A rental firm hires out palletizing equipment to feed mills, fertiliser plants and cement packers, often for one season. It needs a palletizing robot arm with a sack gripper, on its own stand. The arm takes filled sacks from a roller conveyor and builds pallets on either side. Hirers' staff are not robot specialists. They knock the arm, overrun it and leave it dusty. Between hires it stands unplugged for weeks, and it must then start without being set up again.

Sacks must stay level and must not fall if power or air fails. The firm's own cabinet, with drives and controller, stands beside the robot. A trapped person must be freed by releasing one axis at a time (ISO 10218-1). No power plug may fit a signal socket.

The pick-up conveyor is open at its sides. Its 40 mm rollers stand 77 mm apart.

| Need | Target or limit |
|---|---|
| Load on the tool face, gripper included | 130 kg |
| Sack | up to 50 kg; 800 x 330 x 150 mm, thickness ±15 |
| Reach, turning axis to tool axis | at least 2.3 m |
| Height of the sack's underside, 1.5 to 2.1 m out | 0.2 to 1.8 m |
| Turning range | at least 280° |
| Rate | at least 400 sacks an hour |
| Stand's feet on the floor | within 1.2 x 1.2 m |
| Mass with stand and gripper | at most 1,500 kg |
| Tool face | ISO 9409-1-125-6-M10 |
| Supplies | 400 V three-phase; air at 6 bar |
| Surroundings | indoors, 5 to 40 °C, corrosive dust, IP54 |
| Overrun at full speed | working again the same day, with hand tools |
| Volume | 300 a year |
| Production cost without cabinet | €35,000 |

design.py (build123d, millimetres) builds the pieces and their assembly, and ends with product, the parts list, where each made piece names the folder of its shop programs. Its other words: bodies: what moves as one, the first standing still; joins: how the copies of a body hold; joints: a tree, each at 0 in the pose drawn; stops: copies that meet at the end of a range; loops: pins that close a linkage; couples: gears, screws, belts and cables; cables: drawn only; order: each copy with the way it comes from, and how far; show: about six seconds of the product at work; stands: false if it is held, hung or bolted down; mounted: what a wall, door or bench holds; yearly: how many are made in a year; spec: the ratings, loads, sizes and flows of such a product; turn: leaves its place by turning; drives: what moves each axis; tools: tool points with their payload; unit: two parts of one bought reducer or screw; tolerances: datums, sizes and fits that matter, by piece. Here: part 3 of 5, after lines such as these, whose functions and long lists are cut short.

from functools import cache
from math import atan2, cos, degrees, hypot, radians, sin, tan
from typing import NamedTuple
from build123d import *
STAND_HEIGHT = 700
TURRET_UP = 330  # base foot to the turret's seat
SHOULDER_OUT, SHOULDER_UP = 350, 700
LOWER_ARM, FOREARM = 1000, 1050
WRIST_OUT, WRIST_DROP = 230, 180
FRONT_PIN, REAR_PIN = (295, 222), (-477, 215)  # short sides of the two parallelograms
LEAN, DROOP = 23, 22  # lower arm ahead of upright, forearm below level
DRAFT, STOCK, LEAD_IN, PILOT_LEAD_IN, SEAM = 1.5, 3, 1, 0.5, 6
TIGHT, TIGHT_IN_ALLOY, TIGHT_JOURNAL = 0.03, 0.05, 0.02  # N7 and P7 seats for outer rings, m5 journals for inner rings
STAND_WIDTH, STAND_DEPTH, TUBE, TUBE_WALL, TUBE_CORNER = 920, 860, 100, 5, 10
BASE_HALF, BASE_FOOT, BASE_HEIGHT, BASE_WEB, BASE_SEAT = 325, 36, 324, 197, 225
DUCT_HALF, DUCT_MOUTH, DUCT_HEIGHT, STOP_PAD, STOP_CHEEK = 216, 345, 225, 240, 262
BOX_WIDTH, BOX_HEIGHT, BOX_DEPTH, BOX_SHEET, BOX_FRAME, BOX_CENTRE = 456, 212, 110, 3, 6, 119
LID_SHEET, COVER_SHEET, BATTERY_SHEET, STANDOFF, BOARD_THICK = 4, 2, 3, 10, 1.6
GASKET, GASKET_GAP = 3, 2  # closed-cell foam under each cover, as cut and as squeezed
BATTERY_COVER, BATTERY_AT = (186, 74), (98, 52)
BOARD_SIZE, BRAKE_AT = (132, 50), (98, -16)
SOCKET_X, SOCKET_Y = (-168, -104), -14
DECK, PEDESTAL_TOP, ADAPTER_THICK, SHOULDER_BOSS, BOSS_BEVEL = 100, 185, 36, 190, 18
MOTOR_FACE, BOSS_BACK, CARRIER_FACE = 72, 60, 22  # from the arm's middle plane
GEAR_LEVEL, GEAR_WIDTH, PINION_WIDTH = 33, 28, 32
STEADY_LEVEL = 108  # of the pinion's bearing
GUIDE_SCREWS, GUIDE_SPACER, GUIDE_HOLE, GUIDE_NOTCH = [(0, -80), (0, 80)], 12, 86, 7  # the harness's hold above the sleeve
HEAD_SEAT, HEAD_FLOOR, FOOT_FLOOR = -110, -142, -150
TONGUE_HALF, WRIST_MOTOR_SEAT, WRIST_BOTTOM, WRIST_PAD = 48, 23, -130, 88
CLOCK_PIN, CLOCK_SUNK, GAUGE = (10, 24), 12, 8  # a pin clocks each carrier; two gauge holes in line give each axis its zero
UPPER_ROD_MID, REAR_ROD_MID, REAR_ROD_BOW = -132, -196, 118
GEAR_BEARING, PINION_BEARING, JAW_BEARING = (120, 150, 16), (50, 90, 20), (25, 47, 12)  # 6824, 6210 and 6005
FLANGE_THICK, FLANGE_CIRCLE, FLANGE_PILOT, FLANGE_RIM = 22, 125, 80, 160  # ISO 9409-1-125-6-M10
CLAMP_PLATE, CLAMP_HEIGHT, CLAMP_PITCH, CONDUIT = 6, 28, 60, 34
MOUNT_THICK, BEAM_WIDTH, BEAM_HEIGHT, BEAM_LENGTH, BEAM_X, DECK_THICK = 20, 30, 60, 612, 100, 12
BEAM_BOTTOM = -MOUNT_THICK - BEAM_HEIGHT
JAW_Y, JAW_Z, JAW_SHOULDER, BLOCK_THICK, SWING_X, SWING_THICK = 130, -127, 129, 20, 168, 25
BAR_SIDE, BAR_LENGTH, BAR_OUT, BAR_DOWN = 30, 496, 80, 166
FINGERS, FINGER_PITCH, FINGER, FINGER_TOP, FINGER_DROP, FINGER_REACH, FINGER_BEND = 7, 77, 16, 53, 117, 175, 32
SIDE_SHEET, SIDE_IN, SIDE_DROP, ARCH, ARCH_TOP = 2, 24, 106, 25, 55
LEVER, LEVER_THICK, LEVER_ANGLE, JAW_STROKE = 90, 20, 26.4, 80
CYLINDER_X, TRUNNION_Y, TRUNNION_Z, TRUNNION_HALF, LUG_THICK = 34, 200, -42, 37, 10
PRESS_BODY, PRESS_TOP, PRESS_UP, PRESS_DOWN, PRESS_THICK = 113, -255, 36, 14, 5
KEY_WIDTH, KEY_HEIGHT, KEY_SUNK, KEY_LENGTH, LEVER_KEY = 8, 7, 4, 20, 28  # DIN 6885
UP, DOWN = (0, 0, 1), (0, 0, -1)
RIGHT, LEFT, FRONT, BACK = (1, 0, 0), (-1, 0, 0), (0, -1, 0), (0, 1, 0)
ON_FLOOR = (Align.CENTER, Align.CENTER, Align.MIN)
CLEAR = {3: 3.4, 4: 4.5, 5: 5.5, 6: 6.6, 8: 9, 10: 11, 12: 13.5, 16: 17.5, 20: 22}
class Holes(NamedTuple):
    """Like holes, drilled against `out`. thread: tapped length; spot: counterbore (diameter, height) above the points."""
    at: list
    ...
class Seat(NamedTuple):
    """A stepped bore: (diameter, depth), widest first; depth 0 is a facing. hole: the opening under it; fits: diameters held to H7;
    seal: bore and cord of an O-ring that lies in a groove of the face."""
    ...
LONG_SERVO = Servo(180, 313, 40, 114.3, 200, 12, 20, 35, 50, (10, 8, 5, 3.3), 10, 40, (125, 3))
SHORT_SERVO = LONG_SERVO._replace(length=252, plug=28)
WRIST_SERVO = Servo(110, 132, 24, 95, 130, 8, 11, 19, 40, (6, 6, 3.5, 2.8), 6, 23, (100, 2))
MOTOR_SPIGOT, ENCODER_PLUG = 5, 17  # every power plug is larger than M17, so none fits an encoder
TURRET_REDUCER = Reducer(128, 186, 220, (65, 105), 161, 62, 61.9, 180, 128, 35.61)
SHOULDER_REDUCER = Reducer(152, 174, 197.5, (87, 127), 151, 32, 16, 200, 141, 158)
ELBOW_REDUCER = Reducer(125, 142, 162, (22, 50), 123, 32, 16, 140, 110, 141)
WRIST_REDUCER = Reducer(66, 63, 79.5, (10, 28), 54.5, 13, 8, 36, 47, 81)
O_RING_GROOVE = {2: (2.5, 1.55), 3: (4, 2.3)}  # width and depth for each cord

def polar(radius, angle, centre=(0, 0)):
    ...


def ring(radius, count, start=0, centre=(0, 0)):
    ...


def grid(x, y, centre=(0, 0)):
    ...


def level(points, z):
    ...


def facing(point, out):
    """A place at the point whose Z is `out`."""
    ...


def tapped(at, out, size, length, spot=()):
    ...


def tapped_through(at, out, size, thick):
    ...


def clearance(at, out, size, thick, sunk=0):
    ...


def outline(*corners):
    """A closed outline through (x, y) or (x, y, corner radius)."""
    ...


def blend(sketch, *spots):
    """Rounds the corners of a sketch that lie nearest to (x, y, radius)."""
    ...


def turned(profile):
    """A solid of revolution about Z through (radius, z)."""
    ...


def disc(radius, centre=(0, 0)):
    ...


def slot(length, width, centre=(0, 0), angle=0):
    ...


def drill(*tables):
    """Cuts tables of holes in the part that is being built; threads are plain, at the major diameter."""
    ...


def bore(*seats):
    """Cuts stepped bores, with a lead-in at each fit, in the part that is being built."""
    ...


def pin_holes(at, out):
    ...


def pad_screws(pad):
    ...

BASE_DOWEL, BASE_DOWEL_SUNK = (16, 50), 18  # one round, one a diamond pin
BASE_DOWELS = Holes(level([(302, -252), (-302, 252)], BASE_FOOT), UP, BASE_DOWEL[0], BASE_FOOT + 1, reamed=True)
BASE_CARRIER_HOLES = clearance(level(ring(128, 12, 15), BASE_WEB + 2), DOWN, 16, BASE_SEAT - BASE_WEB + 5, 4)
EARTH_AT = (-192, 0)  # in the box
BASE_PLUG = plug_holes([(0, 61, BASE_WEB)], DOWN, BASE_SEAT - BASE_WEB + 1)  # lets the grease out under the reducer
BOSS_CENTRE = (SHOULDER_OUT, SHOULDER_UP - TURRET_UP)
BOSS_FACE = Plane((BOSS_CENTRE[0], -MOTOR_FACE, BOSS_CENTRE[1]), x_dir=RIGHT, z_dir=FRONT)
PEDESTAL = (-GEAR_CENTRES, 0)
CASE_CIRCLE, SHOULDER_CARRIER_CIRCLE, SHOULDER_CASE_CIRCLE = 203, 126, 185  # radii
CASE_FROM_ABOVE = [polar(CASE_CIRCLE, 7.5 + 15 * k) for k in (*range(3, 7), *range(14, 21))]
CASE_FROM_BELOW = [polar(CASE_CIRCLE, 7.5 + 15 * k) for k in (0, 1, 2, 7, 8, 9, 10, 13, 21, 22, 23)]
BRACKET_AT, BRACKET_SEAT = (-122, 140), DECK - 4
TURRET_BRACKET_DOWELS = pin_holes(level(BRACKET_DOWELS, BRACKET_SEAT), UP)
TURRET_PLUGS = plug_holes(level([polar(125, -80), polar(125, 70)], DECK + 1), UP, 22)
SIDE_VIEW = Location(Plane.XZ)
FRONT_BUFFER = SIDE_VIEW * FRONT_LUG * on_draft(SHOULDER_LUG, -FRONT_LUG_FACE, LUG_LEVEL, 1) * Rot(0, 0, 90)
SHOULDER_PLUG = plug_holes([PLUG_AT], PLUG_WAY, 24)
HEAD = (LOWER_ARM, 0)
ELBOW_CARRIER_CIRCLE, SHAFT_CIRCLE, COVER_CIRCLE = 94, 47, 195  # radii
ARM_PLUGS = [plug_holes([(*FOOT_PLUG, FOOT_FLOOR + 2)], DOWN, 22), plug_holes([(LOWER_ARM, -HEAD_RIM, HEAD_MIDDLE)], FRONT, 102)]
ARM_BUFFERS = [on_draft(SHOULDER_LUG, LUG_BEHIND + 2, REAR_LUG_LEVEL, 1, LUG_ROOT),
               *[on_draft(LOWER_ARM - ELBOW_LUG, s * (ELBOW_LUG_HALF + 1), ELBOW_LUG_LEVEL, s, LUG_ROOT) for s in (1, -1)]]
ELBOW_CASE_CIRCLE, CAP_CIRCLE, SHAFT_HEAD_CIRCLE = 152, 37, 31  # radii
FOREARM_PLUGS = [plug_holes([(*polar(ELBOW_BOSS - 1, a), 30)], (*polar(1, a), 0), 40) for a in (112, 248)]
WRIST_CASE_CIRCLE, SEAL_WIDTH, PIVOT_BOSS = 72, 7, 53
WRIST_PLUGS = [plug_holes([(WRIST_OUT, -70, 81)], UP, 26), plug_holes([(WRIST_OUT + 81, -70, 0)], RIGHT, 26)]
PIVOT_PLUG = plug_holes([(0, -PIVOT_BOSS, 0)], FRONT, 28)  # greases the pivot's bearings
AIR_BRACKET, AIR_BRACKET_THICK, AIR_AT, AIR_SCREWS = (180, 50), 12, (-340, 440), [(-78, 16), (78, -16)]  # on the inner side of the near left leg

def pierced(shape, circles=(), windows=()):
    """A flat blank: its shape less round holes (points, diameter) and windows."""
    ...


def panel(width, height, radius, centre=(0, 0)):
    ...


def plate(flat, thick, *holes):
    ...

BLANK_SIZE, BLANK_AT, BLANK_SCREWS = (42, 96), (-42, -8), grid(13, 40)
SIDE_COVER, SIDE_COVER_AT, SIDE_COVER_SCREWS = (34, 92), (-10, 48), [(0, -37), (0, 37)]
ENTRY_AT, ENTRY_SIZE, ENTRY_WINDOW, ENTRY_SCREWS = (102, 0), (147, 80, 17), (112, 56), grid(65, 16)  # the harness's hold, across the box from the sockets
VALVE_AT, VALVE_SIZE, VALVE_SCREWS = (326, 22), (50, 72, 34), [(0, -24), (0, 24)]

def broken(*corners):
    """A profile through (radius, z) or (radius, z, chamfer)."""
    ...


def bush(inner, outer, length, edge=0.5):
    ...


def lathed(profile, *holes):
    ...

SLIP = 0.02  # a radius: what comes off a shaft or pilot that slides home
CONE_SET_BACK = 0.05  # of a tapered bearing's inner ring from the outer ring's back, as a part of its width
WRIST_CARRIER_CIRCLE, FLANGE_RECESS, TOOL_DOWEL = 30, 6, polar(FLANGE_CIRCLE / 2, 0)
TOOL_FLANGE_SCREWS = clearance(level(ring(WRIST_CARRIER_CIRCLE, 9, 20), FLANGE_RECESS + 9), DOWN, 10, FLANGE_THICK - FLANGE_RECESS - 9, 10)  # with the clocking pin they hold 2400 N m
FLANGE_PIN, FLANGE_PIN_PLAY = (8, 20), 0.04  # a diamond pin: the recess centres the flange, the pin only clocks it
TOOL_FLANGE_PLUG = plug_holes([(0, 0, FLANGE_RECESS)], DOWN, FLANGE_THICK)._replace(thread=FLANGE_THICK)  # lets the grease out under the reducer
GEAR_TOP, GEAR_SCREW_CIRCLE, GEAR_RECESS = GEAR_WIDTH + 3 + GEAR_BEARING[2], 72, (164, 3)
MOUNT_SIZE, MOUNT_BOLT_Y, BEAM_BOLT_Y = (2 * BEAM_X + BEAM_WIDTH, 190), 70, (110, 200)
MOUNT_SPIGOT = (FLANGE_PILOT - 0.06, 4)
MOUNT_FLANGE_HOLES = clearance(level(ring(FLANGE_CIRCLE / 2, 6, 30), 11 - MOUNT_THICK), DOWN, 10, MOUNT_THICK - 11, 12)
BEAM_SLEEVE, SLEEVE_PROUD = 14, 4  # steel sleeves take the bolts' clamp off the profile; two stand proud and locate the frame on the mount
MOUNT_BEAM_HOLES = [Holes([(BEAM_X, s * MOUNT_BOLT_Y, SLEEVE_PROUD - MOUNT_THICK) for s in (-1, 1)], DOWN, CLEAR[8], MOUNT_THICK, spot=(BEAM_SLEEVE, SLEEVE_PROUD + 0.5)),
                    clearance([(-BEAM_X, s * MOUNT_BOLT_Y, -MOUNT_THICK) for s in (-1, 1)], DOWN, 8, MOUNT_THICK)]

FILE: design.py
BEAM_SLEEVE_PROFILE = bush(8.5, BEAM_SLEEVE - 0.1, BEAM_HEIGHT - 0.1)  # the bolt nips the profile by 0.1
LOCATING_SLEEVE_PROFILE = bush(8.5, BEAM_SLEEVE - 0.1, BEAM_HEIGHT + SLEEVE_PROUD - 0.1)
MOUNT_PLUG_HOLE = Holes([(0, 0, -MOUNT_THICK)], DOWN, 16, MOUNT_THICK + MOUNT_SPIGOT[1] + 1)  # to the flange's grease plug
MOUNT_DOWEL = pin_holes([(*TOOL_DOWEL, 0)], UP)  # blind, so that the dowel can't drop out
SENSOR_AT, SENSOR_BOX, SENSOR_SCREWS = (97, 0), (30, 70, 16), [(0, -26), (0, 26)]
MOUNT_SENSOR_THREADS = tapped([(SENSOR_AT[0] + x, SENSOR_AT[1] + y, 0) for x, y in SENSOR_SCREWS], UP, 5, 11)

BEAM_HOLES = Holes([(0, BEAM_HEIGHT / 2, s * y) for y in (MOUNT_BOLT_Y, *BEAM_BOLT_Y) for s in (-1, 1)], BACK, BEAM_SLEEVE, BEAM_HEIGHT + 1)
BEAM_CORES = [(0, -15), (0, 15)]
PRESS_MOUNT_SIZE, PRESS_SCREWS, PRESS_PLATE_SIZE, PRESS_PLATE_SCREWS = (2 * BEAM_X + BEAM_WIDTH, 168), grid(52, 16), (456, 170), grid(28, 13)
SLOT_NUTS = [(BEAM_X, 35), (-BEAM_X, -35)]  # they keep the press on the frame while the gripper is off the robot
PRESS_MOUNT_HOLES = [tapped_through(level(grid(BEAM_X, MOUNT_BOLT_Y), DECK_THICK), UP, 8, DECK_THICK), clearance(level(PRESS_SCREWS, DECK_THICK), UP, 8, DECK_THICK),
                     clearance(level(SLOT_NUTS, DECK_THICK), UP, 6, DECK_THICK)]
BLOCK_X, BLOCK_WIDTH, BLOCK_PITCH, BLOCK_BELOW = JAW_SHOULDER + BLOCK_THICK / 2, 76, 60, 33
BLOCK_ABOVE = BEAM_BOTTOM - DECK_THICK - JAW_Z
LUG_X, LUG_WIDTH, LUG_PITCH = [CYLINDER_X + s * (TRUNNION_HALF + LUG_THICK / 2) for s in (-1, 1)], 34, 20
LUG_HEIGHT = TRUNNION_Z - BEAM_BOTTOM
CROSS_BLOCK_HOLES = clearance(level(grid(BLOCK_X, BLOCK_PITCH / 2, (0, JAW_Y)), DECK_THICK), UP, 8, DECK_THICK)
CROSS_LUG_HOLES = clearance([(x, TRUNNION_Y + s * LUG_PITCH / 2, DECK_THICK) for x in LUG_X for s in (-1, 1)], UP, 6, DECK_THICK)
CROSS_THREADS = tapped_through([(s * BEAM_X, y, DECK_THICK) for s in (-1, 1) for y in BEAM_BOLT_Y], UP, 8, DECK_THICK)
BLOCK_SEAT = Seat((0, 0, 0), DOWN, [(JAW_BEARING[1] - TIGHT, JAW_BEARING[2]), (40, BLOCK_THICK + 1)], 0, (JAW_BEARING[1] - TIGHT,))
BLOCK_THREADS = tapped([(s * BLOCK_PITCH / 2, BLOCK_ABOVE, BLOCK_THICK / 2) for s in (-1, 1)], BACK, 8, 20)
TRUNNION, TRUNNION_BUSH = 16, 18
LUG_BORE = Holes([(0, 0, LUG_THICK)], UP, TRUNNION_BUSH, LUG_THICK + 1, reamed=True)
LUG_THREADS = tapped([(s * LUG_PITCH / 2, -LUG_HEIGHT, LUG_THICK / 2) for s in (-1, 1)], FRONT, 6, 15)
JAW_END, JAW_MIDDLE, JAW_JOURNAL = SWING_X + SWING_THICK - 0.5, 30, JAW_BEARING[0]
LEVER_STOP = LEVER_THICK / 2 - CYLINDER_X
JAW_KEYS = [(-CYLINDER_X, JAW_MIDDLE, LEVER_KEY), *[(s * (SWING_X + SWING_THICK / 2), JAW_JOURNAL, KEY_LENGTH) for s in (-1, 1)]]  # place, shaft, length
JAW_SHAFT_PROFILE = broken((0, -JAW_END), (JAW_JOURNAL / 2 - SLIP, -JAW_END, 1), (JAW_JOURNAL / 2 - SLIP, -JAW_SHOULDER), (JAW_MIDDLE / 2 - SLIP, -JAW_SHOULDER, 0.5),
                           (JAW_MIDDLE / 2 - SLIP, LEVER_STOP), (JAW_MIDDLE / 2 + 1, LEVER_STOP), (JAW_MIDDLE / 2 + 1, JAW_SHOULDER, 0.5),
                           (JAW_JOURNAL / 2 - SLIP, JAW_SHOULDER), (JAW_JOURNAL / 2 - SLIP, JAW_END, 1), (0, JAW_END))
JAW_SHAFT_THREADS = [tapped([(0, 0, s * JAW_END)], (0, 0, s), 8, 18) for s in (-1, 1)]
JAW_SPACER_PROFILE = bush(JAW_JOURNAL + 0.1, 32, SWING_X - JAW_SHOULDER - JAW_BEARING[2])
SWING_HOLE = Holes([(0, 0, SWING_THICK)], UP, JAW_JOURNAL, SWING_THICK + 1, reamed=True)
SWING_BOLT_HOLE = clearance([(BAR_OUT + BAR_SIDE, -BAR_DOWN, SWING_THICK / 2)], RIGHT, 10, BAR_SIDE / 2)
LEVER_PIN = polar(LEVER, 90 - LEVER_ANGLE)
LEVER_SEAT = Seat((0, 0, LEVER_THICK), UP, [(JAW_MIDDLE, LEVER_THICK + 1)], JAW_MIDDLE - 4, (JAW_MIDDLE,))
LEVER_PIN_HOLE = Holes([(*LEVER_PIN, LEVER_THICK)], UP, 12, LEVER_THICK + 1, reamed=True)
LEVER_THREAD = Holes([(0, -28, LEVER_THICK / 2)], FRONT, 8, 17, 17)
CLEVIS_WIDTH = 36
CLEVIS_PIN_PROFILE = broken((0, -3), (8, -3, 0.5), (8, 0), (6 - SLIP, 0), (6 - SLIP, CLEVIS_WIDTH + 0.2), (4.5, CLEVIS_WIDTH + 0.2), (4.5, CLEVIS_WIDTH + 1.5),
                            (6 - SLIP, CLEVIS_WIDTH + 1.5), (6 - SLIP, CLEVIS_WIDTH + 4, 0.8), (0, CLEVIS_WIDTH + 4))
FINGER_X = [FINGER_PITCH * (k - (FINGERS - 1) / 2) for k in range(FINGERS)]
FINGER_HOLE = FINGER + 0.5
ARCH_X = [x + FINGER_PITCH / 2 for x in FINGER_X[:-1]]
BAR_FINGER_HOLES = Holes([(x, 0, -BAR_SIDE / 2) for x in FINGER_X], DOWN, FINGER_HOLE, BAR_SIDE + 1)
BAR_PLATE_THREADS = tapped([(x, 0, -BAR_SIDE / 2) for x in ARCH_X[1:-1]], DOWN, 6, 16)
BAR_ARM_THREADS = tapped_through([(s * (SWING_X + SWING_THICK / 2), BAR_SIDE / 2, 0) for s in (-1, 1)], BACK, 10, BAR_SIDE)
FINGER_THREAD, NOTCH_TOP = 89, FINGER_DROP - BAR_SIDE / 2 - FINGER / 2 - 4


def keyway(shaft):
    return shaft / 2 + KEY_HEIGHT - KEY_SUNK + 0.3


def mount_outline():
    return panel(*MOUNT_SIZE, 10)


def make_gripper_mount():
    with BuildPart() as part:
        extrude(mount_outline(), -MOUNT_THICK)
        extrude(disc(MOUNT_SPIGOT[0] / 2), MOUNT_SPIGOT[1])
        drill(MOUNT_FLANGE_HOLES, *MOUNT_BEAM_HOLES, MOUNT_PLUG_HOLE, MOUNT_DOWEL, MOUNT_SENSOR_THREADS)
    return part.part


def beam_section():
    """Slotted profile 30 x 60, slot 8: its outline and its hollows."""
    w, h = BEAM_WIDTH / 2, BEAM_HEIGHT / 2
    tee = [(-4.1, 0), (-4.1, 2.2), (-8.2, 2.2), (-8.2, 5), (-4.2, 9), (4.2, 9), (8.2, 5), (8.2, 2.2), (4.1, 2.2), (4.1, 0)]
    half = [(1.5 - w, -h), *[(a, b - h) for a, b in tee], (w - 1.5, -h), (w, 1.5 - h), *[(w - b, y + a) for _, y in BEAM_CORES for a, b in tee], (w, h - 1.5)]
    hollow = [(-12.5, -4.4), (-8.5, -4.4), (-4, -8.6), (4, -8.6), (8.5, -4.4), (12.5, -4.4)]
    return half + [(-x, -y) for x, y in half], [hollow + [(-x, -y) for x, y in hollow], *[ring(3.4, 16, 0, c) for c in BEAM_CORES]]


def make_gripper_beam():
    shape, hollows = beam_section()
    with BuildPart() as part:
        extrude(pierced(outline(*shape), [], [outline(*h) for h in hollows]), BEAM_LENGTH / 2, both=True)
        drill(BEAM_HOLES)
    return part.part


def make_beam_sleeve():
    return lathed(BEAM_SLEEVE_PROFILE)


def make_locating_sleeve():
    return lathed(LOCATING_SLEEVE_PROFILE)


def press_mount_flat():
    return pierced(panel(*PRESS_MOUNT_SIZE, 8), [], [panel(120, 30, 10, (0, y)) for y in (-54, 54)])


def make_press_mount():
    return plate(press_mount_flat(), DECK_THICK, *PRESS_MOUNT_HOLES)


def cross_plate_flat():
    x, gap = BLOCK_X + 12, LEVER_THICK / 2 + 4
    return outline((-x, 88, 4), (-CYLINDER_X - gap, 88, 2), (-CYLINDER_X - gap, 186, 6), (-CYLINDER_X + gap, 186, 6), (-CYLINDER_X + gap, 88, 2), (x, 88, 4),
                   (x, 176, 8), (122, 222, 8), (-122, 222, 8), (-x, 176, 8))


def make_cross_plate():
    return plate(cross_plate_flat(), DECK_THICK, CROSS_BLOCK_HOLES, CROSS_LUG_HOLES, CROSS_THREADS)


def bearing_block_outline():
    w = BLOCK_WIDTH / 2
    return outline((-w, BLOCK_ABOVE), (-w, -BLOCK_BELOW, 24), (w, -BLOCK_BELOW, 24), (w, BLOCK_ABOVE))


def make_bearing_block():
    with BuildPart() as part:
        extrude(bearing_block_outline(), BLOCK_THICK)
        bore(BLOCK_SEAT)
        drill(BLOCK_THREADS)
    return part.part


def trunnion_lug_outline():
    w = LUG_WIDTH / 2
    return outline((-w, -LUG_HEIGHT), (w, -LUG_HEIGHT), (w, 16, 12), (-w, 16, 12))


def make_trunnion_lug():
    return plate(trunnion_lug_outline(), LUG_THICK, LUG_BORE, LUG_THREADS)


def make_jaw_shaft():
    with BuildPart() as part:
        revolve(Plane.XZ * outline(*JAW_SHAFT_PROFILE), Axis.Z)
        for z, shaft, length in JAW_KEYS:
            extrude(Plane((shaft / 2 - KEY_SUNK, 0, z), x_dir=UP, z_dir=RIGHT) * slot(length, KEY_WIDTH), KEY_HEIGHT, mode=Mode.SUBTRACT)
        drill(*JAW_SHAFT_THREADS)
    return part.part


def make_jaw_spacer():
    return lathed(JAW_SPACER_PROFILE)


def swing_arm_outline():
    out, face, top = BAR_OUT + BAR_SIDE, BAR_OUT + BAR_SIDE / 2, BAR_SIDE / 2 - BAR_DOWN
    with BuildSketch() as flat:
        add(outline((0, 0), (10, 38), (out, -32, 80), (out, top - BAR_SIDE, 5), (face, top - BAR_SIDE), (face, top), (out - 38, top, 2), (out - 38, -50, 44), (-4, -30)))
        add(disc(40))
        blend(flat, (25, 30, 10), (15, -37, 14))
    return flat.sketch


def make_swing_arm():
    with BuildPart() as part:
        extrude(swing_arm_outline(), SWING_THICK, UP)
        drill(SWING_HOLE, SWING_BOLT_HOLE)
        Box(keyway(JAW_JOURNAL), KEY_WIDTH, SWING_THICK, align=(Align.MIN, Align.CENTER, Align.MIN), mode=Mode.SUBTRACT)
    return part.part


def lever_outline():
    with BuildSketch() as flat:
        add(Rot(0, 0, 90 - LEVER_ANGLE) * outline((0, -22), (LEVER + 14, -12, 11), (LEVER + 14, 12, 11), (0, 22)))
        add(disc(28))
        blend(flat, (*polar(28, 90 - LEVER_ANGLE - 46), 15), (*polar(28, 90 - LEVER_ANGLE + 46), 15))
    return flat.sketch


def make_jaw_lever():
    with BuildPart() as part:
        extrude(lever_outline(), LEVER_THICK, UP)
        bore(LEVER_SEAT)
        drill(LEVER_PIN_HOLE, LEVER_THREAD)
        Box(keyway(JAW_MIDDLE), KEY_WIDTH, LEVER_THICK, align=(Align.MIN, Align.CENTER, Align.MIN), mode=Mode.SUBTRACT)
    return part.part


def make_clevis_pin():
    return lathed(CLEVIS_PIN_PROFILE)


def make_finger_bar():
    with BuildPart() as part:
        extrude(Plane.YZ * panel(BAR_SIDE, BAR_SIDE, 1), BAR_LENGTH / 2, both=True)
        drill(BAR_FINGER_HOLES, BAR_PLATE_THREADS, BAR_ARM_THREADS)
    return part.part


def make_finger():
    with BuildPart() as part:
        with BuildLine() as path:
            FilletPolyline((0, 0, FINGER_TOP), (0, 0, -FINGER_DROP), (0, -FINGER_REACH, -FINGER_DROP), radius=FINGER_BEND)
        with BuildSketch(Plane.XY.offset(FINGER_TOP)):
            Circle(FINGER / 2)
        sweep(path=path.line)
        chamfer([e for f in part.faces().filter_by(GeomType.PLANE) for e in f.edges()], 1)
    return part.part


def make_side_plate():
    t, out = SIDE_SHEET, BAR_SIDE / 2
    section = outline((out, 0), (-SIDE_IN, 0, 2 * t), (-SIDE_IN, -SIDE_DROP), (t - SIDE_IN, -SIDE_DROP), (t - SIDE_IN, -t, t), (out, -t))
    with BuildPart() as part:
        extrude(Plane.YZ * section, BAR_LENGTH / 2, both=True)
        with BuildSketch(Plane.XZ):
            with Locations(*[(x, -SIDE_DROP) for x in ARCH_X]):
                SlotOverall(2 * (SIDE_DROP - ARCH_TOP), 2 * ARCH, rotation=90)
            with Locations(*[(x, -SIDE_DROP) for x in FINGER_X]):
                SlotOverall(2 * (SIDE_DROP - NOTCH_TOP), FINGER + 0.4, rotation=90)  # keeps each finger pointing inward
        extrude(amount=2 * SIDE_IN, mode=Mode.SUBTRACT)
        drill(Holes([(x, 0, 0) for x in FINGER_X], UP, FINGER_HOLE, t + 1), clearance([(x, 0, 0) for x in ARCH_X[1:-1]], UP, 6, t))
    return part.part


def press_plate_flat():
    return pierced(panel(*PRESS_PLATE_SIZE, 20), [(PRESS_PLATE_SCREWS, CLEAR[8])], [slot(110, 36, p) for p in grid(140, 38)])


def make_press_plate():
    return plate(press_plate_flat(), PRESS_THICK)


# ---------------------------------------------------------------- Bought parts, drawn simply
CAP_HEAD = {3: (5.5, 2.5), 4: (7, 3), 5: (8.5, 4), 6: (10, 5), 8: (13, 6), 10: (16, 8), 12: (18, 10), 16: (24, 14)}  # head, key
BUTTON_HEAD = {3: (5.7, 1.65, 2), 4: (7.6, 2.2, 2.5), 5: (9.5, 2.75, 3), 6: (10.5, 3.3, 4), 8: (14, 4.4, 5)}  # head, height, key
HEX_HEAD = {6: (10, 4), 8: (13, 5.3), 10: (16, 6.4), 12: (18, 7.5), 20: (30, 12.5)}  # across flats, height


def hexagon(flats, z=0):
    with BuildSketch(Plane.XY.offset(z)) as sketch:
        RegularPolygon(flats / 2, 6, major_radius=False)
    return sketch.sketch


def shank(d, length):
    return [(0, -length), (d / 2 - 0.4, -length), (d / 2, 0.4 - length), (d / 2, 0)]


@cache
def screw(name):
    """A screw by its standard's name, such as ISO4762 M8x20."""
    standard, size = name.split(" M")
    d, length = map(int, size.split("x"))
    with BuildPart() as part:
        if standard == "ISO4762":
            head, key = CAP_HEAD[d]
            add(turned([*shank(d, length), (head / 2, 0), (head / 2, 0.9 * d), (head / 2 - 0.1 * d, d), (0, d)]))
            extrude(hexagon(key, d), -0.55 * d, mode=Mode.SUBTRACT)
        elif standard == "ISO7380":
            head, height, key = BUTTON_HEAD[d]
            add(turned([*shank(d, length), (head / 2, 0), (head / 2, 0.15 * height), (0.42 * head, 0.55 * height), (0.66 * key, height), (0, height)]))
            extrude(hexagon(key, height), -0.6 * height, mode=Mode.SUBTRACT)
        elif standard == "ISO4026":
            add(turned([*shank(d, length), (0, 0)]))
            extrude(hexagon(d / 2), -0.55 * d, mode=Mode.SUBTRACT)
        else:
            add(turned([*shank(d, length), (0, 0)]))
            extrude(hexagon(HEX_HEAD[d][0]), HEX_HEAD[d][1])
    return part.part


@cache
def nut(d, flats, height):
    return plate(pierced(hexagon(flats), [([(0, 0)], d)]), height)


FINGER_NUT = (FINGER, 24, 14.8)  # thread, across flats, height


@cache
def nylon_nut(d, flats, height):
    with BuildPart() as part:
        add(nut(d, flats, height))
        add(turned([(d / 2, height), (0.47 * flats, height), (0.4 * flats, height + 0.3 * d), (d / 2, height + 0.3 * d)]))
    return part.part


@cache
def washer(inner, outer, thick):
    return lathed([(inner / 2, 0), (outer / 2, 0), (outer / 2, thick), (inner / 2, thick)])


@cache
def dowel(d, length):
    return lathed(broken((0, 0), (d / 2, 0, d / 10), (d / 2, length, d / 10), (0, length)))


@cache
def diamond_pin(d, length, shank_length, play=0):
    """A dowel whose free end bears on two lands at +Y and -Y, so that it only stops its part from turning."""
    with BuildPart() as part:
        add(dowel(d + TIGHT, length))
        extrude(Plane.XY.offset(shank_length) * pierced(disc(d), [([(0, 0)], d - play)]), length, UP, mode=Mode.SUBTRACT)
        land = [(0.15 * d, 0.5 * d), (0.36 * d, 0), (0.15 * d, -0.5 * d)]
        extrude(Plane.XY.offset(shank_length) * pierced(disc(d), [], [outline(*land, *[(-x, -y) for x, y in land])]), length, UP, mode=Mode.SUBTRACT)
    return part.part


@cache
def o_ring(inner, cord):
    with BuildPart() as part:
        Torus((inner + cord) / 2, cord / 2)
    return part.part


@cache
def lip_seal(inner, outer, width):
    a, b = inner / 2, outer / 2
    return lathed([(a, width - 2), (a + 1.5, width - 1), (a + 1.5, 2), (b - 1.5, 2), (b - 1.5, width), (b, width), (b, 0.5), (b - 0.5, 0), (a + 0.8, 0), (a + 0.8, 2), (a, width - 3.5)])


@cache
def bearing(size, tapered=False):
    """Inner ring with its rolling elements, and outer ring."""
    a, b, width = size[0] / 2, size[1] / 2, size[2]
    rib, top = a + 0.3 * (b - a), a + (0.78 if tapered else 0.66) * (b - a)
    race = [(rib, 0), (rib, 0.06 * width), (a + 0.58 * (b - a), 0.1 * width), (top, 0.46 * width)] if tapered else [(rib, 0), (rib, 0.25 * width), (top, 0.38 * width)]
    race += [(r, width - z) for r, z in race[::-1]]
    track = [(r + 0.05, z + (0.03 if z > width / 2 else -0.03)) for r, z in race[2:-2]] if tapered else [(a + 0.5 * (b - a), 0.3 * width), (top + 0.05, 0.37 * width), (top + 0.05, 0.63 * width), (a + 0.5 * (b - a), 0.7 * width)]
    inner = lathed(broken((a, 0, 0.8), *race, (a, width, 0.8)))
    outer = lathed(broken((track[0][0], 0), (b, 0, 0.8), (b, width, 0.8), (track[0][0], width), *track[::-1]))
    return inner, outer


@cache
def single_taper(size):
    """Inner ring with its rollers, and outer ring, whose back is at Z = 0."""
    a, b, width = size[0] / 2, size[1] / 2, size[2]
    cone = [(a + 0.55 * (b - a), 0.1 * width), (a + 0.8 * (b - a), 0.78 * width)]
    inner = lathed(broken((a, CONE_SET_BACK * width, 0.8), (a + 0.25 * (b - a), CONE_SET_BACK * width), *cone, (a + 0.45 * (b - a), 0.9 * width), (a + 0.45 * (b - a), width), (a, width, 0.8)))
    outer = lathed(broken((cone[0][0] + 0.04, 0), (b, 0, 0.8), (b, cone[1][1]), *[(r + 0.04, z) for r, z in cone[::-1]]))
    return inner, outer


@cache
def sealed_bearing(size):
    a, b, width = size[0] / 2, size[1] / 2, size[2]
    rib, rim = a + 3.5, b - 3.2
    return washer(2 * a, 2 * rib, width), lathed([(rib + 0.05, 0.3), (rim, 0.3), (rim, 0), (b, 0), (b, width), (rim, width), (rim, width - 0.3), (rib + 0.05, width - 0.3)])


@cache
def locknut(size):
    d, _, outer, height = size
    with BuildPart() as part:
        revolve(Plane.XZ * outline((d / 2, 0), (outer / 2 - 3.5, 0), (outer / 2, 1.5), (outer / 2, height), (d / 2, height)), Axis.Z)
        with PolarLocations(outer / 2, 4):
            Box(4, 5, height, align=ON_FLOOR, mode=Mode.SUBTRACT)
    return part.part


@cache
def e_clip():
    return plate(pierced(disc(9.25), [([(0, 0)], 9)], [outline((0, -3.9), (10, -5), (10, 5), (0, 3.9))]), 1.1)


@cache
def parallel_key(length):
    return plate(slot(length, KEY_WIDTH), KEY_HEIGHT)


@cache
def buffer(d, height, stud, length):
    return lathed([*shank(stud, length), (d / 2, 0), (d / 2, height, 3), (0, height)])


@cache
def block_buffer(pad):
    with BuildPart() as part:
        extrude(panel(pad.length, pad.width, 4), pad.height)
        fillet(edges().group_by(Axis.Z)[-1], 3)
        drill(clearance(level(pad_screws(pad), pad.back), UP, pad.screw, pad.back, pad.height))
    return part.part


@cache
def grease_plug():
    with BuildPart() as part:
        add(turned([*shank(12, 10), (0, 0)]))
        extrude(hexagon(6), -5, mode=Mode.SUBTRACT)
    return part.part


@cache
def conduit_clamp():
    """A holder for the conduit, which runs along X; its rib sits between two corrugations."""
    with BuildPart() as part:
        extrude(panel(30, CLAMP_PITCH + 16, 5), 6)
        with BuildSketch(Plane.YZ):
            with Locations((0, CLAMP_HEIGHT)):
                Circle(CONDUIT / 2 + 6)
            Rectangle(30, CLAMP_HEIGHT, align=(Align.CENTER, Align.MIN))
            with Locations((0, CLAMP_HEIGHT)):
                Circle(CONDUIT / 2 + 1.5, mode=Mode.SUBTRACT)
        extrude(amount=15, both=True)
        with Locations(facing((-1, 0, CLAMP_HEIGHT), RIGHT)):
            add(washer(CONDUIT, CONDUIT + 6, 2))
        drill(clearance([(0, y, 6) for y in (-CLAMP_PITCH / 2, CLAMP_PITCH / 2)], UP, 6, 6))
    return part.part


# The five leads through axis 1: conduit, turret and shoulder power, turret and shoulder encoder
HARNESS = [CONDUIT, 14, 16, 8, 8]
IN_ENTRY, IN_SLEEVE = [(30, 0), (-40, 14), (-8, -16), (-8, 18), (-40, -16)], [(12, 20), (-27, 6), (10, -27), (-17, -18), (30, -12)]
IN_STAND = [(-110, 115), (-120, 80), (-90, 80), (-70, 50), (-170, 60)]  # the Y at which each drops through the table, and its loop's radius
GROMMET_LIP = 4


def entry_frame():
    flat = pierced(panel(*ENTRY_SIZE[:2], 6), [([at], d) for at, d in zip(IN_ENTRY, HARNESS)])
    return plate(flat, ENTRY_SIZE[2], clearance(level(ENTRY_SCREWS, ENTRY_SIZE[2] - 3), UP, 5, ENTRY_SIZE[2], 4))


def harness_grommet():
    neck, lip, top = GUIDE_HOLE / 2, GUIDE_HOLE / 2 + GROMMET_LIP, CLAMP_PLATE + GROMMET_LIP
    profile = [(0, -GROMMET_LIP), (neck, -GROMMET_LIP), (lip, 0), (neck, 0), (neck, CLAMP_PLATE), (lip, CLAMP_PLATE), (lip, top, 2), (0, top)]
    with BuildPart() as part:
        add(turned(profile))
        with Locations((neck, 0)):
            Cylinder(GUIDE_NOTCH / 2, CLAMP_PLATE, align=ON_FLOOR)  # the nib that takes the leads' twist
        drill(*[Holes([(*at, top)], UP, d, top + GROMMET_LIP + 1) for at, d in zip(IN_SLEEVE, HARNESS)])
    return part.part


def sensor_box():
    return plate(panel(*SENSOR_BOX[:2], 4), SENSOR_BOX[2], clearance(level(SENSOR_SCREWS, SENSOR_BOX[2] - 4), UP, 5, SENSOR_BOX[2], 5))


def servo_sockets(servo):
    """Power and encoder socket: point on the +X side, thread diameter."""
    return [((servo.side / 2 + 6, 0, -0.48 * servo.length), servo.plug), ((0.27 * servo.side + 6, 0, -servo.length - servo.cap / 2), ENCODER_PLUG)]


def servo_threads(servo):
    return [Holes([at], RIGHT, d, 7, 7) for at, d in servo_sockets(servo)]


@cache
def servo_parts(servo):
    """Frame with stator, rotor with its key, brake and encoder; Z = 0 at the flange, the shaft on +Z."""
    half, length, shaft = servo.side / 2, servo.length, servo.shaft / 2
    bolts, brake_z = ring(servo.circle / 2, 4, 45), (-0.94 * length, -0.72 * length)
    with BuildSketch() as body:
        add(outline(*[p for k in range(4) for p in [polar(hypot(half - 1, 0.72 * half), 90 * k + s * degrees(atan2(0.72 * half, half - 1))) for s in (-1, 1)]]))
        with Locations(*ring(servo.circle / 2 + 0.3 * servo.screw, 4, 45)):
            Circle(1.35 * servo.screw, mode=Mode.SUBTRACT)
    with BuildPart() as frame:
        extrude(body.sketch, -length)
        for z in (-servo.flange - 0.06 * length, brake_z[1] + 4):
            extrude(Plane.XY.offset(z) * pierced(panel(servo.side + 2, servo.side + 2, 1), [], [panel(servo.side - 6, servo.side - 6, 1)]), -3, mode=Mode.SUBTRACT)
        with PolarLocations(half, 4):
            with Locations(*[(0, s * 0.46 * half, -0.42 * length) for s in (-1, 1)]):
                Box(6, 0.07 * half, 0.48 * length, mode=Mode.SUBTRACT)
        extrude(panel(servo.side, servo.side, 0.09 * servo.side), -servo.flange)
        add(turned(broken((0, 0), (servo.pilot / 2 - SLIP, 0), (servo.pilot / 2 - SLIP, MOTOR_SPIGOT, PILOT_LEAD_IN), (0, MOTOR_SPIGOT))))
        add(turned([(0, -length), (0.3 * servo.side, -length), (0.27 * servo.side, -length - servo.cap, 0.3 * servo.cap), (0, -length - servo.cap)]))
        for (x, _, z), d in servo_sockets(servo):
            with Locations((x - 8, 0, z)):
                Box(16, d + 12, d + 5)
        room = [(0, 6), (shaft + 0.03, 6), (shaft + 0.03, -0.1 * length), (0.58 * half, -0.1 * length), (0.58 * half, -0.66 * length), (shaft + 0.03, -0.66 * length),
                (shaft + 0.03, brake_z[1]), (0.7 * half, brake_z[1]), (0.7 * half, brake_z[0]), (shaft + 0.03, brake_z[0]), (shaft + 0.03, -length),
                (0.4 * half, -length), (0.4 * half, -length - 0.7 * servo.cap), (0, -length - 0.7 * servo.cap)]
        add(turned(room), mode=Mode.SUBTRACT)
        drill(clearance(level(bolts, -servo.flange), DOWN, servo.screw, servo.flange), *servo_threads(servo))
    with BuildPart() as rotor:
        add(turned(broken((0, servo.shaft_length), (shaft, servo.shaft_length, 1), (shaft, -0.1 * length - 0.1), (0.57 * half, -0.1 * length - 0.1), (0.57 * half, -0.66 * length + 0.1),
                          (shaft, -0.66 * length + 0.1), (shaft, 1 - length), (4, 1 - length), (4, -length - 0.4 * servo.cap), (0, -length - 0.4 * servo.cap))))
        extrude(Plane((shaft - servo.key[2], 0, 0.5 * servo.shaft_length + 1), x_dir=UP, z_dir=RIGHT) * slot(0.64 * servo.shaft_length, servo.key[0] - 0.04), servo.key[1])
        drill(shaft_thread(servo))
    brake = lathed([(shaft + 0.2, brake_z[0]), (0.7 * half, brake_z[0]), (0.7 * half, brake_z[1]), (shaft + 0.2, brake_z[1])])
    encoder = lathed([(4.2, -length), (0.4 * half, -length), (0.4 * half, -length - 0.6 * servo.cap), (0, -length - 0.6 * servo.cap), (0, -length - 0.45 * servo.cap), (4.2, -length - 0.45 * servo.cap)])
    return frame.part, rotor.part, brake, encoder


def motor_seal(servo):
    """The O-ring in its groove under the flange."""
    return Pos(0, 0, O_RING_GROOVE[servo.seal[1]][1] / 2) * o_ring(*servo.seal)


def shaft_thread(servo):
    return Holes([(0, 0, servo.shaft_length)], UP, servo.end_screw, 2.4 * servo.end_screw, 2.4 * servo.end_screw)


@cache
def motor_plug(d):
    """An angled round plug; its lead leaves along +X."""
    r = d / 2 + 2.5
    with BuildPart() as part:
        add(turned([*shank(d, 6), (r, 0), (r, 12), (r - 2, 12), (r - 2, 2.4 * r + 6, 4), (0, 2.4 * r + 6)]))
        with Locations(facing((0, 0, plug_outlet(d)[2]), RIGHT)):
            add(turned([(0, 0), (r - 2.5, 0), (r - 2.5, 2.6 * r), (r - 1, 2.6 * r), (r - 1, 3.8 * r), (r - 4, plug_outlet(d)[0]), (0, plug_outlet(d)[0])]))
    return part.part


def plug_outlet(d):
    return 4.6 * (d / 2 + 2.5), 0, 1.4 * (d / 2 + 2.5) + 7


def carrier_threads(points, size, length):
    return Holes(level(points, 0), DOWN, size, length, length)


def flange_holes(reducer, points, size, threaded):
    low, high = reducer.flange_z
    return Holes(level(points, high), UP, size if threaded else CLEAR[size], high - low + 0.1, (high - low + 0.1) * threaded)


def ring_groove(reducer):
    """Height and cord of the O-ring on the pilot that goes into the casting."""
    cord = 3 if reducer.pilot > 100 else 2
    return min(reducer.flange_z[1] + 12, reducer.length - 2 * cord), cord


def crank_circle(reducer):
    return (reducer.hole + 0.76 * reducer.pilot) / 2


def reducer_parts(reducer, case_holes, carrier_holes):
    """Case, carrier, main bearing, cycloid disc and crankshaft with its spur gear; the teeth aren't drawn."""
    length, pilot, (low, high) = reducer.length, reducer.pilot, reducer.flange_z
    seat, pins, journal, crank, throw = 0.88 * pilot, 0.82 * pilot, 0.76 * pilot, crank_circle(reducer), 0.01 * pilot
    z, cord = ring_groove(reducer)
    start, r = min(0.1 * length, low), pilot - SLIP
    front = [(r, start, 1), (r, low)] if start < low else []
    groove = [(r, z - 0.7 * cord), (pilot - 0.8 * cord, z - 0.7 * cord), (pilot - 0.8 * cord, z + 0.7 * cord), (r, z + 0.7 * cord)]
    case = lathed(broken((seat, start), *front, (reducer.flange, low, 0.5), (reducer.flange, high, 0.5), (r, high), *groove, (r, length, 1), (seat, length),
                         (seat, 0.63 * length - 0.05), (pins, 0.63 * length - 0.05), (pins, 0.36 * length + 0.05), (seat, 0.36 * length + 0.05)), *case_holes)
    with BuildPart() as carrier:
        rim = reducer.carrier - SLIP
        add(turned(broken((reducer.hole, 0), (rim, 0, 1), (rim, 0.26 * length), (journal, 0.26 * length), (journal, 0.37 * length), (reducer.hole, 0.37 * length))))
        add(turned([(reducer.hole, 0.62 * length), (journal, 0.62 * length), (journal, 0.73 * length), (rim, 0.73 * length), (rim, 0.83 * length), (reducer.hole, 0.83 * length)]))
        with Locations(*level(ring(crank, 3, 60), 0.37 * length)):
            Cylinder(0.13 * pilot, 0.25 * length, align=ON_FLOOR)
        with Locations(*level(ring(crank, 3), 0.3 * length)):
            Cylinder(0.08 * pilot, length, align=ON_FLOOR, mode=Mode.SUBTRACT)
        add(washer(reducer.face_ring, reducer.face_ring + 2.8 * cord, 0.8 * cord), mode=Mode.SUBTRACT)
        drill(*carrier_holes)
    main = lathed(broken((journal, 0, 0.5), (seat - 0.04, 0, 0.5), (seat - 0.04, 0.1 * length, 0.5), (journal, 0.1 * length, 0.5)))
    wheel = plate(pierced(disc(pins - throw - 0.2), [([(0, 0)], 2 * (reducer.hole + throw + 0.5)), (ring(crank, 3), 0.22 * pilot), (ring(crank, 3, 60), 0.3 * pilot)]), 0.11 * length)
    with BuildPart() as shaft:
        spur = crank - reducer.pinion - 0.2
        add(turned([(0, 0.3 * length), (0.08 * pilot, 0.3 * length), (0.08 * pilot, 0.86 * length), (spur, 0.86 * length), (spur, 0.97 * length), (0, 0.97 * length)]))
        with Locations((throw, 0, 0.38 * length), (-throw, 0, 0.5 * length)):
            Cylinder(0.11 * pilot, 0.11 * length, align=ON_FLOOR)
    return case, carrier.part, main, wheel, shaft.part


def carrier_seal(reducer):
    """The O-ring that keeps the grease of the centre hole from the screw holes."""
    cord = ring_groove(reducer)[1]
    return Pos(0, 0, 0.4 * cord) * o_ring(reducer.face_ring, cord)


def main_bearings(reducer):
    return [Pos(0, 0, z * reducer.length) for z in (0.26, 0.63)]


def cycloid_discs(reducer):
    return [Pos(s * 0.01 * reducer.pilot, 0, z * reducer.length) for s, z in ((1, 0.38), (-1, 0.5))]


def crankshafts(reducer):
    return [Pos(*p) for p in ring(crank_circle(reducer), 3)]


INPUT_WEB = 22  # under the head of the screw that holds an input gear


def input_gear(servo, reducer, reach):
    """The reducer's input gear, in the motor's coordinates."""
    hub, end, r = servo.shaft / 2 + servo.key[1], servo.shaft_length, servo.end_screw
    with BuildPart() as part:
        add(turned([(servo.shaft / 2, 7), (hub, 7), (hub, end + 4), (reducer.pinion, end + 4), (reducer.pinion, reach), (0.9 * r, reach), (0.9 * r, end + INPUT_WEB),
                    (CLEAR[r] / 2, end + INPUT_WEB), (CLEAR[r] / 2, end), (servo.shaft / 2, end)]))
        Box(servo.shaft / 2 + servo.key[3], servo.key[0], end, align=(Align.MIN, Align.CENTER, Align.MIN), mode=Mode.SUBTRACT)
    return part.part


INPUT_SLEEVE_THREADS = Holes(level(ring(GEAR_SCREW_CIRCLE, 8), TURRET_REDUCER.length + 13), UP, 8, 11.1, 11.1)


INPUT_BEARING_TOP = 0.83 * TURRET_REDUCER.length  # the reducer's own 6824 carries the sleeve's lower end and the centre gear's weight
INPUT_BEARING_LEVEL = INPUT_BEARING_TOP - GEAR_BEARING[2]
INPUT_BEARING_SEAT = [Holes([(0, 0, INPUT_BEARING_TOP)], UP, d, GEAR_BEARING[2] + deeper) for d, deeper in ((GEAR_BEARING[1], 0), (138, 1))]


def input_sleeve():
    top, journal = TURRET_REDUCER.length + 2, GEAR_BEARING[0] / 2
    return lathed(broken((52, INPUT_BEARING_LEVEL), (journal, INPUT_BEARING_LEVEL, 1), (journal, INPUT_BEARING_TOP), (TURRET_REDUCER.pinion, INPUT_BEARING_TOP),
                         (TURRET_REDUCER.pinion, top), (82 - SLIP, top), (82 - SLIP, top + 11, 1), (52, top + 11)), INPUT_SLEEVE_THREADS)


@cache
def heavy_socket():
    with BuildPart() as part:
        extrude(panel(43, 117, 4), 4)
        extrude(panel(41, 92, 4), 26)
        extrude(panel(33, 80, 2), -14)
        with Locations((0, -44, 26), (0, 44, 26)):
            Box(50, 8, 6, align=(Align.CENTER, Align.CENTER, Align.MAX))
        drill(clearance(level(grid(16, 51.5), 4), UP, 4, 4))
    return part.part


@cache
def heavy_plug():
    with BuildPart() as part:
        extrude(Plane.XY.offset(26) * panel(43, 93, 6), 62, taper=3)
        add(turned([(0, 80), (17, 80), (17, 98), (15, 98), (15, 116, 4), (0, 116)]))
    return part.part


TERMINAL_THICK, LOCK_WASHER = 1.5, 0.7  # the earth lug and its washer


def toothed_washer():
    """DIN 6797 A for M6, pressed flat."""
    with BuildPart() as part:
        with BuildSketch():
            Circle(5.5)
            Circle(3.2, mode=Mode.SUBTRACT)
            with PolarLocations(5.5, 8):
                Rectangle(2.4, 1.5, mode=Mode.SUBTRACT)
        extrude(amount=LOCK_WASHER)
    return part.part


def ring_terminal():
    """Its wire leaves along +Y."""
    with BuildPart() as part:
        extrude(pierced(slot(26, 12, (0, 7), 90), [([(0, 0)], 6.4)]), TERMINAL_THICK)
        with Locations(facing((0, 12, 4.5), BACK)):
            Cylinder(4.2, 12, align=ON_FLOOR)
    return part.part


@cache
def air_inlet():
    """A bulkhead coupling with an elbow, its nut behind the lid."""
    with BuildPart() as part:
        add(turned([(0, -22), (7, -22), (7, 0), (8, 0), (8, 34, 3), (0, 34)]))
        extrude(hexagon(19), 8)
        with Locations(facing((0, 0, 25), LEFT)):
            Cylinder(7, 22, align=ON_FLOOR)
    return part.part


AIR_UNIT_HALF, AIR_UNIT_AXIS, AIR_UNIT_BACK = 68, 34, 6
AIR_SWITCH = (46, 52, AIR_UNIT_AXIS)

def air_unit():
    """Shut-off valve, filter-regulator with gauge and bowl, and pressure switch, in a row along X on their wall bracket."""
    with BuildPart() as part:
        extrude(panel(AIR_BRACKET[0] - 4, AIR_BRACKET[1] - 4, 4), AIR_UNIT_BACK)
        with Locations((-46, 0, AIR_UNIT_AXIS), (46, 0, AIR_UNIT_AXIS)):
            Box(36, 44, 2 * (AIR_UNIT_AXIS - AIR_UNIT_BACK))
        with Locations((0, 0, AIR_UNIT_AXIS)):
            Box(52, 52, 2 * (AIR_UNIT_AXIS - AIR_UNIT_BACK))
        with Locations(facing((0, 0, AIR_UNIT_AXIS), RIGHT)):
            Cylinder(9, 2 * AIR_UNIT_HALF + 20)
        with Locations(facing((0, 0, AIR_UNIT_AXIS), BACK)):
            add(turned([(0, -150), (5, -150), (5, -134), (22, -134, 12), (24, -26), (16, -26), (16, 34), (19, 34), (18, 66, 4), (0, 66)]))
        with Locations(facing((-46, 22, AIR_UNIT_AXIS), BACK)):
            add(turned([(0, 0), (16, 0), (14, 22, 3), (0, 22)]))
        with Locations(facing(AIR_SWITCH, FRONT)):
            Box(28, 28, 30, align=ON_FLOOR)
        with Locations((0, 0, 2 * AIR_UNIT_AXIS - AIR_UNIT_BACK)):
            Cylinder(21, 20, align=ON_FLOOR)
        drill(clearance(level(AIR_SCREWS, AIR_UNIT_BACK), UP, 6, AIR_UNIT_BACK))
    return part.part


SLOT_NUT_THREAD = Holes([(0, 0, 7)], UP, 6, 6.6, 6.6)


def slot_nut():
    """It lies along Y in a beam's slot, whose mouth is at Z = 0."""
    half = [(3.9, 0.5), (3.9, 2.2), (7.6, 2.2), (7.6, 4.6), (5.2, 7)]
    with BuildPart() as part:
        extrude(Plane.XZ * outline(*half, *[(-x, z) for x, z in half[::-1]]), 10, both=True)
        drill(SLOT_NUT_THREAD)
    return part.part


@cache
def air_fitting():
    with BuildPart() as part:
        add(turned([*shank(10, 6), (6, 0), (6, 17), (7, 17), (7, 20), (0, 20)]))
        extrude(hexagon(14), 6)
    return part.part


TEE_OUTLET = (-20, 0, 13)


@cache
def air_tee():
    with BuildPart() as part:
        add(air_fitting())
        with Locations(facing((0, 0, TEE_OUTLET[2]), LEFT)):
            Cylinder(5.5, -TEE_OUTLET[0], align=ON_FLOOR)
    return part.part


VALVE_PORTS = [Holes([(x, VALVE_SIZE[1] / 2, VALVE_SIZE[2] / 2) for x in (-12, 12)], BACK, 10, 8, 8),
               Holes(level(grid(14, 10), VALVE_SIZE[2]), UP, 10, 8, 8)]


def valve_island():
    with BuildPart() as part:
        extrude(panel(*VALVE_SIZE[:2], 2), VALVE_SIZE[2])
        with Locations((0, 0, VALVE_SIZE[2])):
            Box(1.5, 30, 8, mode=Mode.SUBTRACT)
        with Locations(facing((-12, -VALVE_SIZE[1] / 2, 20), FRONT)):
            add(turned([(0, 0), (5, 0), (5, 6), (8, 6), (7, 34), (0, 34)]))
        drill(*VALVE_PORTS, clearance(level(VALVE_SCREWS, VALVE_SIZE[2] - 4), UP, 5, VALVE_SIZE[2], 5))
    return part.part


ROD_REACH = hypot(TRUNNION_Y + JAW_Y + LEVER_PIN[0], JAW_Z + LEVER_PIN[1] - TRUNNION_Z)
CYLINDER_PORTS = Holes([(0, 35, z) for z in (-96, 54)], BACK, 10, 8, 8)


def jaw_cylinder():
    """Barrel with trunnions, and piston with rod and clevis; Z along the rod, from the trunnions."""
    with BuildPart() as barrel:
        add(turned([(0, -110), (35.5, -110, 3), (35.5, -82), (34, -82), (34, -14), (TRUNNION_HALF - 0.1, -14), (TRUNNION_HALF - 0.1, 14), (34, 14), (34, 42), (35.5, 42), (35.5, 66, 2), (18, 66), (18, 78), (0, 78)]))
        with Locations(facing((0, 0, 0), RIGHT)):
            Cylinder(TRUNNION / 2 - SLIP, 2 * (TRUNNION_HALF + LUG_THICK) - 1)
        add(turned([(0, -70), (31.5, -70), (31.5, 40), (10.03, 40), (10.03, 79), (0, 79)]), mode=Mode.SUBTRACT)
        drill(Holes(level(grid(19, 19), -110), DOWN, 9, 8), Holes([(0, 0, -110)], DOWN, 30, 2), CYLINDER_PORTS._replace(at=[(0, 35.5, z) for _, _, z in CYLINDER_PORTS.at]))
    with BuildPart() as piston:
        add(turned([(0, JAW_STROKE - 70), (31.45, JAW_STROKE - 70), (31.45, 40), (10, 40), (10, ROD_REACH - 50), (0, ROD_REACH - 50)]))
        extrude(hexagon(24, ROD_REACH - 62), 10)
        with Locations((0, 0, ROD_REACH - 52)):
            Box(CLEVIS_WIDTH, 26, 66, align=ON_FLOOR)
        with Locations((0, 0, ROD_REACH - 32)):
            Box(LEVER_THICK + 0.4, 30, 50, align=ON_FLOOR, mode=Mode.SUBTRACT)
        drill(Holes([(CLEVIS_WIDTH / 2, 0, ROD_REACH)], RIGHT, 12, CLEVIS_WIDTH + 1))
    return barrel.part, piston.part


PRESS_BODY_THREADS = Holes(level(PRESS_SCREWS, 0), UP, 8, 18, 18)
PRESS_PORTS = Holes([(-60, 0, z) for z in (-35, -85)], LEFT, 10, 7, 7)
PRESS_FACE = PRESS_TOP - BEAM_BOTTOM + DECK_THICK
PRESS_SLIDE_THREADS = Holes(level(PRESS_PLATE_SCREWS, PRESS_FACE), DOWN, 8, 12.1, 12.1)


def press_cylinder():
    """A guided cylinder: body, and piston with guide rods and tool plate; Z = 0 at its mounting face."""
    piston_top = -10 - PRESS_UP
    with BuildPart() as body:
        extrude(panel(120, 54, 4), -PRESS_BODY)
        with Locations(*[(x, y, 0) for x in (-36, -20, 20, 36) for y in (-27, 27)]):
            Box(4, 8, 2 * PRESS_BODY, mode=Mode.SUBTRACT)
        add(turned([(0, -10), (20, -10), (20, piston_top - 20 - PRESS_DOWN), (8.03, piston_top - 20 - PRESS_DOWN), (8.03, -PRESS_BODY), (0, -PRESS_BODY)]), mode=Mode.SUBTRACT)
        drill(Holes([(x, 0, -PRESS_BODY) for x in (-42, 42)], DOWN, 16.06, PRESS_BODY - 6), PRESS_BODY_THREADS, PRESS_PORTS)
    with BuildPart() as slide:
        extrude(Plane.XY.offset(PRESS_FACE) * panel(118, 44, 4), 12)
        add(turned([(0, piston_top), (19.97, piston_top), (19.97, piston_top - 20), (8, piston_top - 20), (8, PRESS_FACE), (0, PRESS_FACE)]))
        with Locations((-42, 0, PRESS_FACE), (42, 0, PRESS_FACE)):
            Cylinder(8, piston_top - PRESS_FACE, align=ON_FLOOR)
        drill(PRESS_SLIDE_THREADS)
    return body.part, slide.part


@cache
def beam_cap():
    with BuildPart() as part:
        extrude(panel(BEAM_WIDTH, BEAM_HEIGHT, 2), 4)
        with Locations(*level(BEAM_CORES, -10)):
            Cylinder(3.36, 10, align=ON_FLOOR)
    return part.part


# ---------------------------------------------------------------- The pose
def link(point, angle):
    """A link's place: X along it, Z toward the motors' side."""
    return Location(Plane((point[0], 0, point[1]), x_dir=(cos(radians(angle)), 0, sin(radians(angle))), z_dir=FRONT))


def beside(point, offset):
    return point[0] + offset[0], point[1] + offset[1]


def heads(place, holes, lift=0):
    """Where screws stand on a table of holes."""
    return [place * facing(p, holes.out) * Pos(0, 0, lift) for p in holes.at]


def spread(place, points, z):
    return [place * Pos(x, y, z) for x, y in points]


SHOULDER = (SHOULDER_OUT, STAND_HEIGHT + SHOULDER_UP)
ELBOW = polar(LOWER_ARM, 90 - LEAN, SHOULDER)
WRIST_PIVOT = polar(FOREARM, -DROOP, ELBOW)
FLIP, HALF_TURN = Rot(180, 0, 0), Rot(0, 0, 180)
BASE, TURRET = Pos(0, 0, STAND_HEIGHT), Pos(0, 0, STAND_HEIGHT + TURRET_UP)
BRACKET = TURRET * Pos(BRACKET_AT[0], 0, BRACKET_SEAT) * SIDE_VIEW
ARM, FORE, CORNER, WRIST = link(SHOULDER, 90 - LEAN), link(ELBOW, -DROOP), link(ELBOW, 0), link(WRIST_PIVOT, 0)
REAR_ROD = link(beside(SHOULDER, REAR_PIN), 90 - LEAN) * Pos(0, 0, REAR_ROD_MID)
UPPER_ROD = link(beside(ELBOW, FRONT_PIN), -DROOP) * Pos(0, 0, UPPER_ROD_MID)
HAND = Pos(WRIST_PIVOT[0] + WRIST_OUT, 0, WRIST_PIVOT[1] - WRIST_DROP)

BOX = BASE * facing((0, -DUCT_MOUTH, BOX_CENTRE), FRONT)
LID = BOX * Pos(0, 0, BOX_DEPTH + GASKET_GAP)
LID_FACE = LID * Pos(0, 0, LID_SHEET)
BOX_FLOOR = BOX * facing((0, -BOX_HEIGHT / 2, BOX_DEPTH / 2), BACK)
BATTERY_LID, BLANK_LID = LID_FACE * Pos(*BATTERY_AT, GASKET_GAP), LID_FACE * Pos(*BLANK_AT, GASKET_GAP)
BATTERY_RACK = BATTERY_LID * Pos(0, 0, BATTERY_SHEET) * FLIP
BRAKE_RACK = LID_FACE * Pos(*BRAKE_AT) * FLIP
SIDE_LID = BOX * Location(Plane((BOX_WIDTH / 2 + GASKET_GAP, *SIDE_COVER_AT), x_dir=DOWN, z_dir=RIGHT))
UNDER_COVER = Pos(0, 0, -(GASKET + GASKET_GAP) / 2)
EARTH, ENTRY = BOX * Pos(*EARTH_AT, BOX_FRAME), BOX * Pos(*ENTRY_AT, BOX_FRAME)
SOCKETS = [LID_FACE * Pos(x, SOCKET_Y) for x in SOCKET_X]
AIR_PLATE = facing((TUBE - STAND_WIDTH / 2, *AIR_AT), RIGHT)
AIR = AIR_PLATE * Pos(0, 0, AIR_BRACKET_THICK)
BASE_PINS = [place * Rot(0, 0, degrees(atan2(y, x))) for place, (x, y, _) in zip(heads(BASE, BASE_DOWELS, -BASE_FOOT - BASE_DOWEL_SUNK), BASE_DOWELS.at)]

CARRIERS = [BASE * Pos(0, 0, BASE_SEAT), TURRET * facing((BOSS_CENTRE[0], -CARRIER_FACE, BOSS_CENTRE[1]), BACK), ARM * Pos(*HEAD, HEAD_SEAT), HAND * Pos(0, 0, FLANGE_THICK)]
CASES = [CARRIERS[0], ARM * facing((0, 0, CARRIER_FACE), DOWN), FORE * Pos(0, 0, HEAD_SEAT), CARRIERS[3]]
ROTORS = [TURRET * facing((*PEDESTAL, PEDESTAL_TOP + ADAPTER_THICK), DOWN), TURRET * facing(tuple(BOSS_FACE.origin), BACK),
          FORE * facing((0, 0, MOTOR_FACE), DOWN), HAND * facing((0, 0, WRIST_DROP + WRIST_MOTOR_SEAT), DOWN)]
MOTORS = [ROTORS[0] * HALF_TURN, ROTORS[1] * HALF_TURN, ROTORS[2], ROTORS[3] * HALF_TURN]
SERVOS = [LONG_SERVO, LONG_SERVO, SHORT_SERVO, WRIST_SERVO]
REDUCERS = [TURRET_REDUCER, SHOULDER_REDUCER, ELBOW_REDUCER, WRIST_REDUCER]
PLUG_TURNS = [(90, 180), (180, 180), (180, 180), (180, 180)]  # which way the leads leave: power, encoder
PLUGS = [[motor * facing(at, RIGHT) * Rot(0, 0, turn) for (at, _), turn in zip(servo_sockets(servo), turns)] for motor, servo, turns in zip(MOTORS, SERVOS, PLUG_TURNS)]
CASE_HOLES = [[flange_holes(TURRET_REDUCER, CASE_FROM_ABOVE, 16, True), flange_holes(TURRET_REDUCER, CASE_FROM_BELOW, 16, False)],
              [flange_holes(SHOULDER_REDUCER, ring(SHOULDER_CASE_CIRCLE, 24, 7.5), 12, True)],
              [flange_holes(ELBOW_REDUCER, ring(ELBOW_CASE_CIRCLE, 16, 11.25), 12, False)],
              [flange_holes(WRIST_REDUCER, ring(WRIST_CASE_CIRCLE, 12, 15), 6, False)]]
CARRIER_THREADS = [carrier_threads([p[:2] for p in BASE_CARRIER_HOLES.at], 16, 32), carrier_threads(ring(SHOULDER_CARRIER_CIRCLE, 30, 6), 12, 28),
                   carrier_threads(ring(ELBOW_CARRIER_CIRCLE, 12, 15), 16, 28), carrier_threads([p[:2] for p in TOOL_FLANGE_SCREWS.at], 10, 16)]
CARRIER_HOLES = [[threads, Holes([(reducer.clock, 0, 0)], DOWN, d, length / 2 + 1)] for reducer, threads, (d, length) in zip(REDUCERS, CARRIER_THREADS, [CLOCK_PIN] * 3 + [FLANGE_PIN])]
CARRIER_HOLES[0] += INPUT_BEARING_SEAT
BRACKET_PINS = heads(TURRET, TURRET_BRACKET_DOWELS, -CLOCK_SUNK)
DIAMOND_PINS = [*[carrier * Pos(reducer.clock, 0, -CLOCK_SUNK) for carrier, reducer in zip(CARRIERS[:3], REDUCERS)], BRACKET_PINS[1]]
GREASE_PORTS = [port for place, tables in ((BASE, [BASE_PLUG]), (TURRET, [TURRET_PLUGS, SHOULDER_PLUG]), (ARM, ARM_PLUGS), (FORE, FOREARM_PLUGS),
                                           (WRIST, [*WRIST_PLUGS, PIVOT_PLUG]), (HAND, [TOOL_FLANGE_PLUG])) for holes in tables for port in heads(place, holes)]
SHOULDER_BUFFERS, BUFFERS = [TURRET * FRONT_BUFFER, ARM * ARM_BUFFERS[0]], [ARM * place for place in ARM_BUFFERS[1:]]
CENTRE_GEAR = TURRET * Pos(0, 0, GEAR_LEVEL)
PINION, STEADY = TURRET * Pos(*PEDESTAL, GEAR_LEVEL - 2), TURRET * Pos(*PEDESTAL, STEADY_LEVEL)
GUIDE = TURRET * Pos(0, 0, DECK + GUIDE_SPACER)
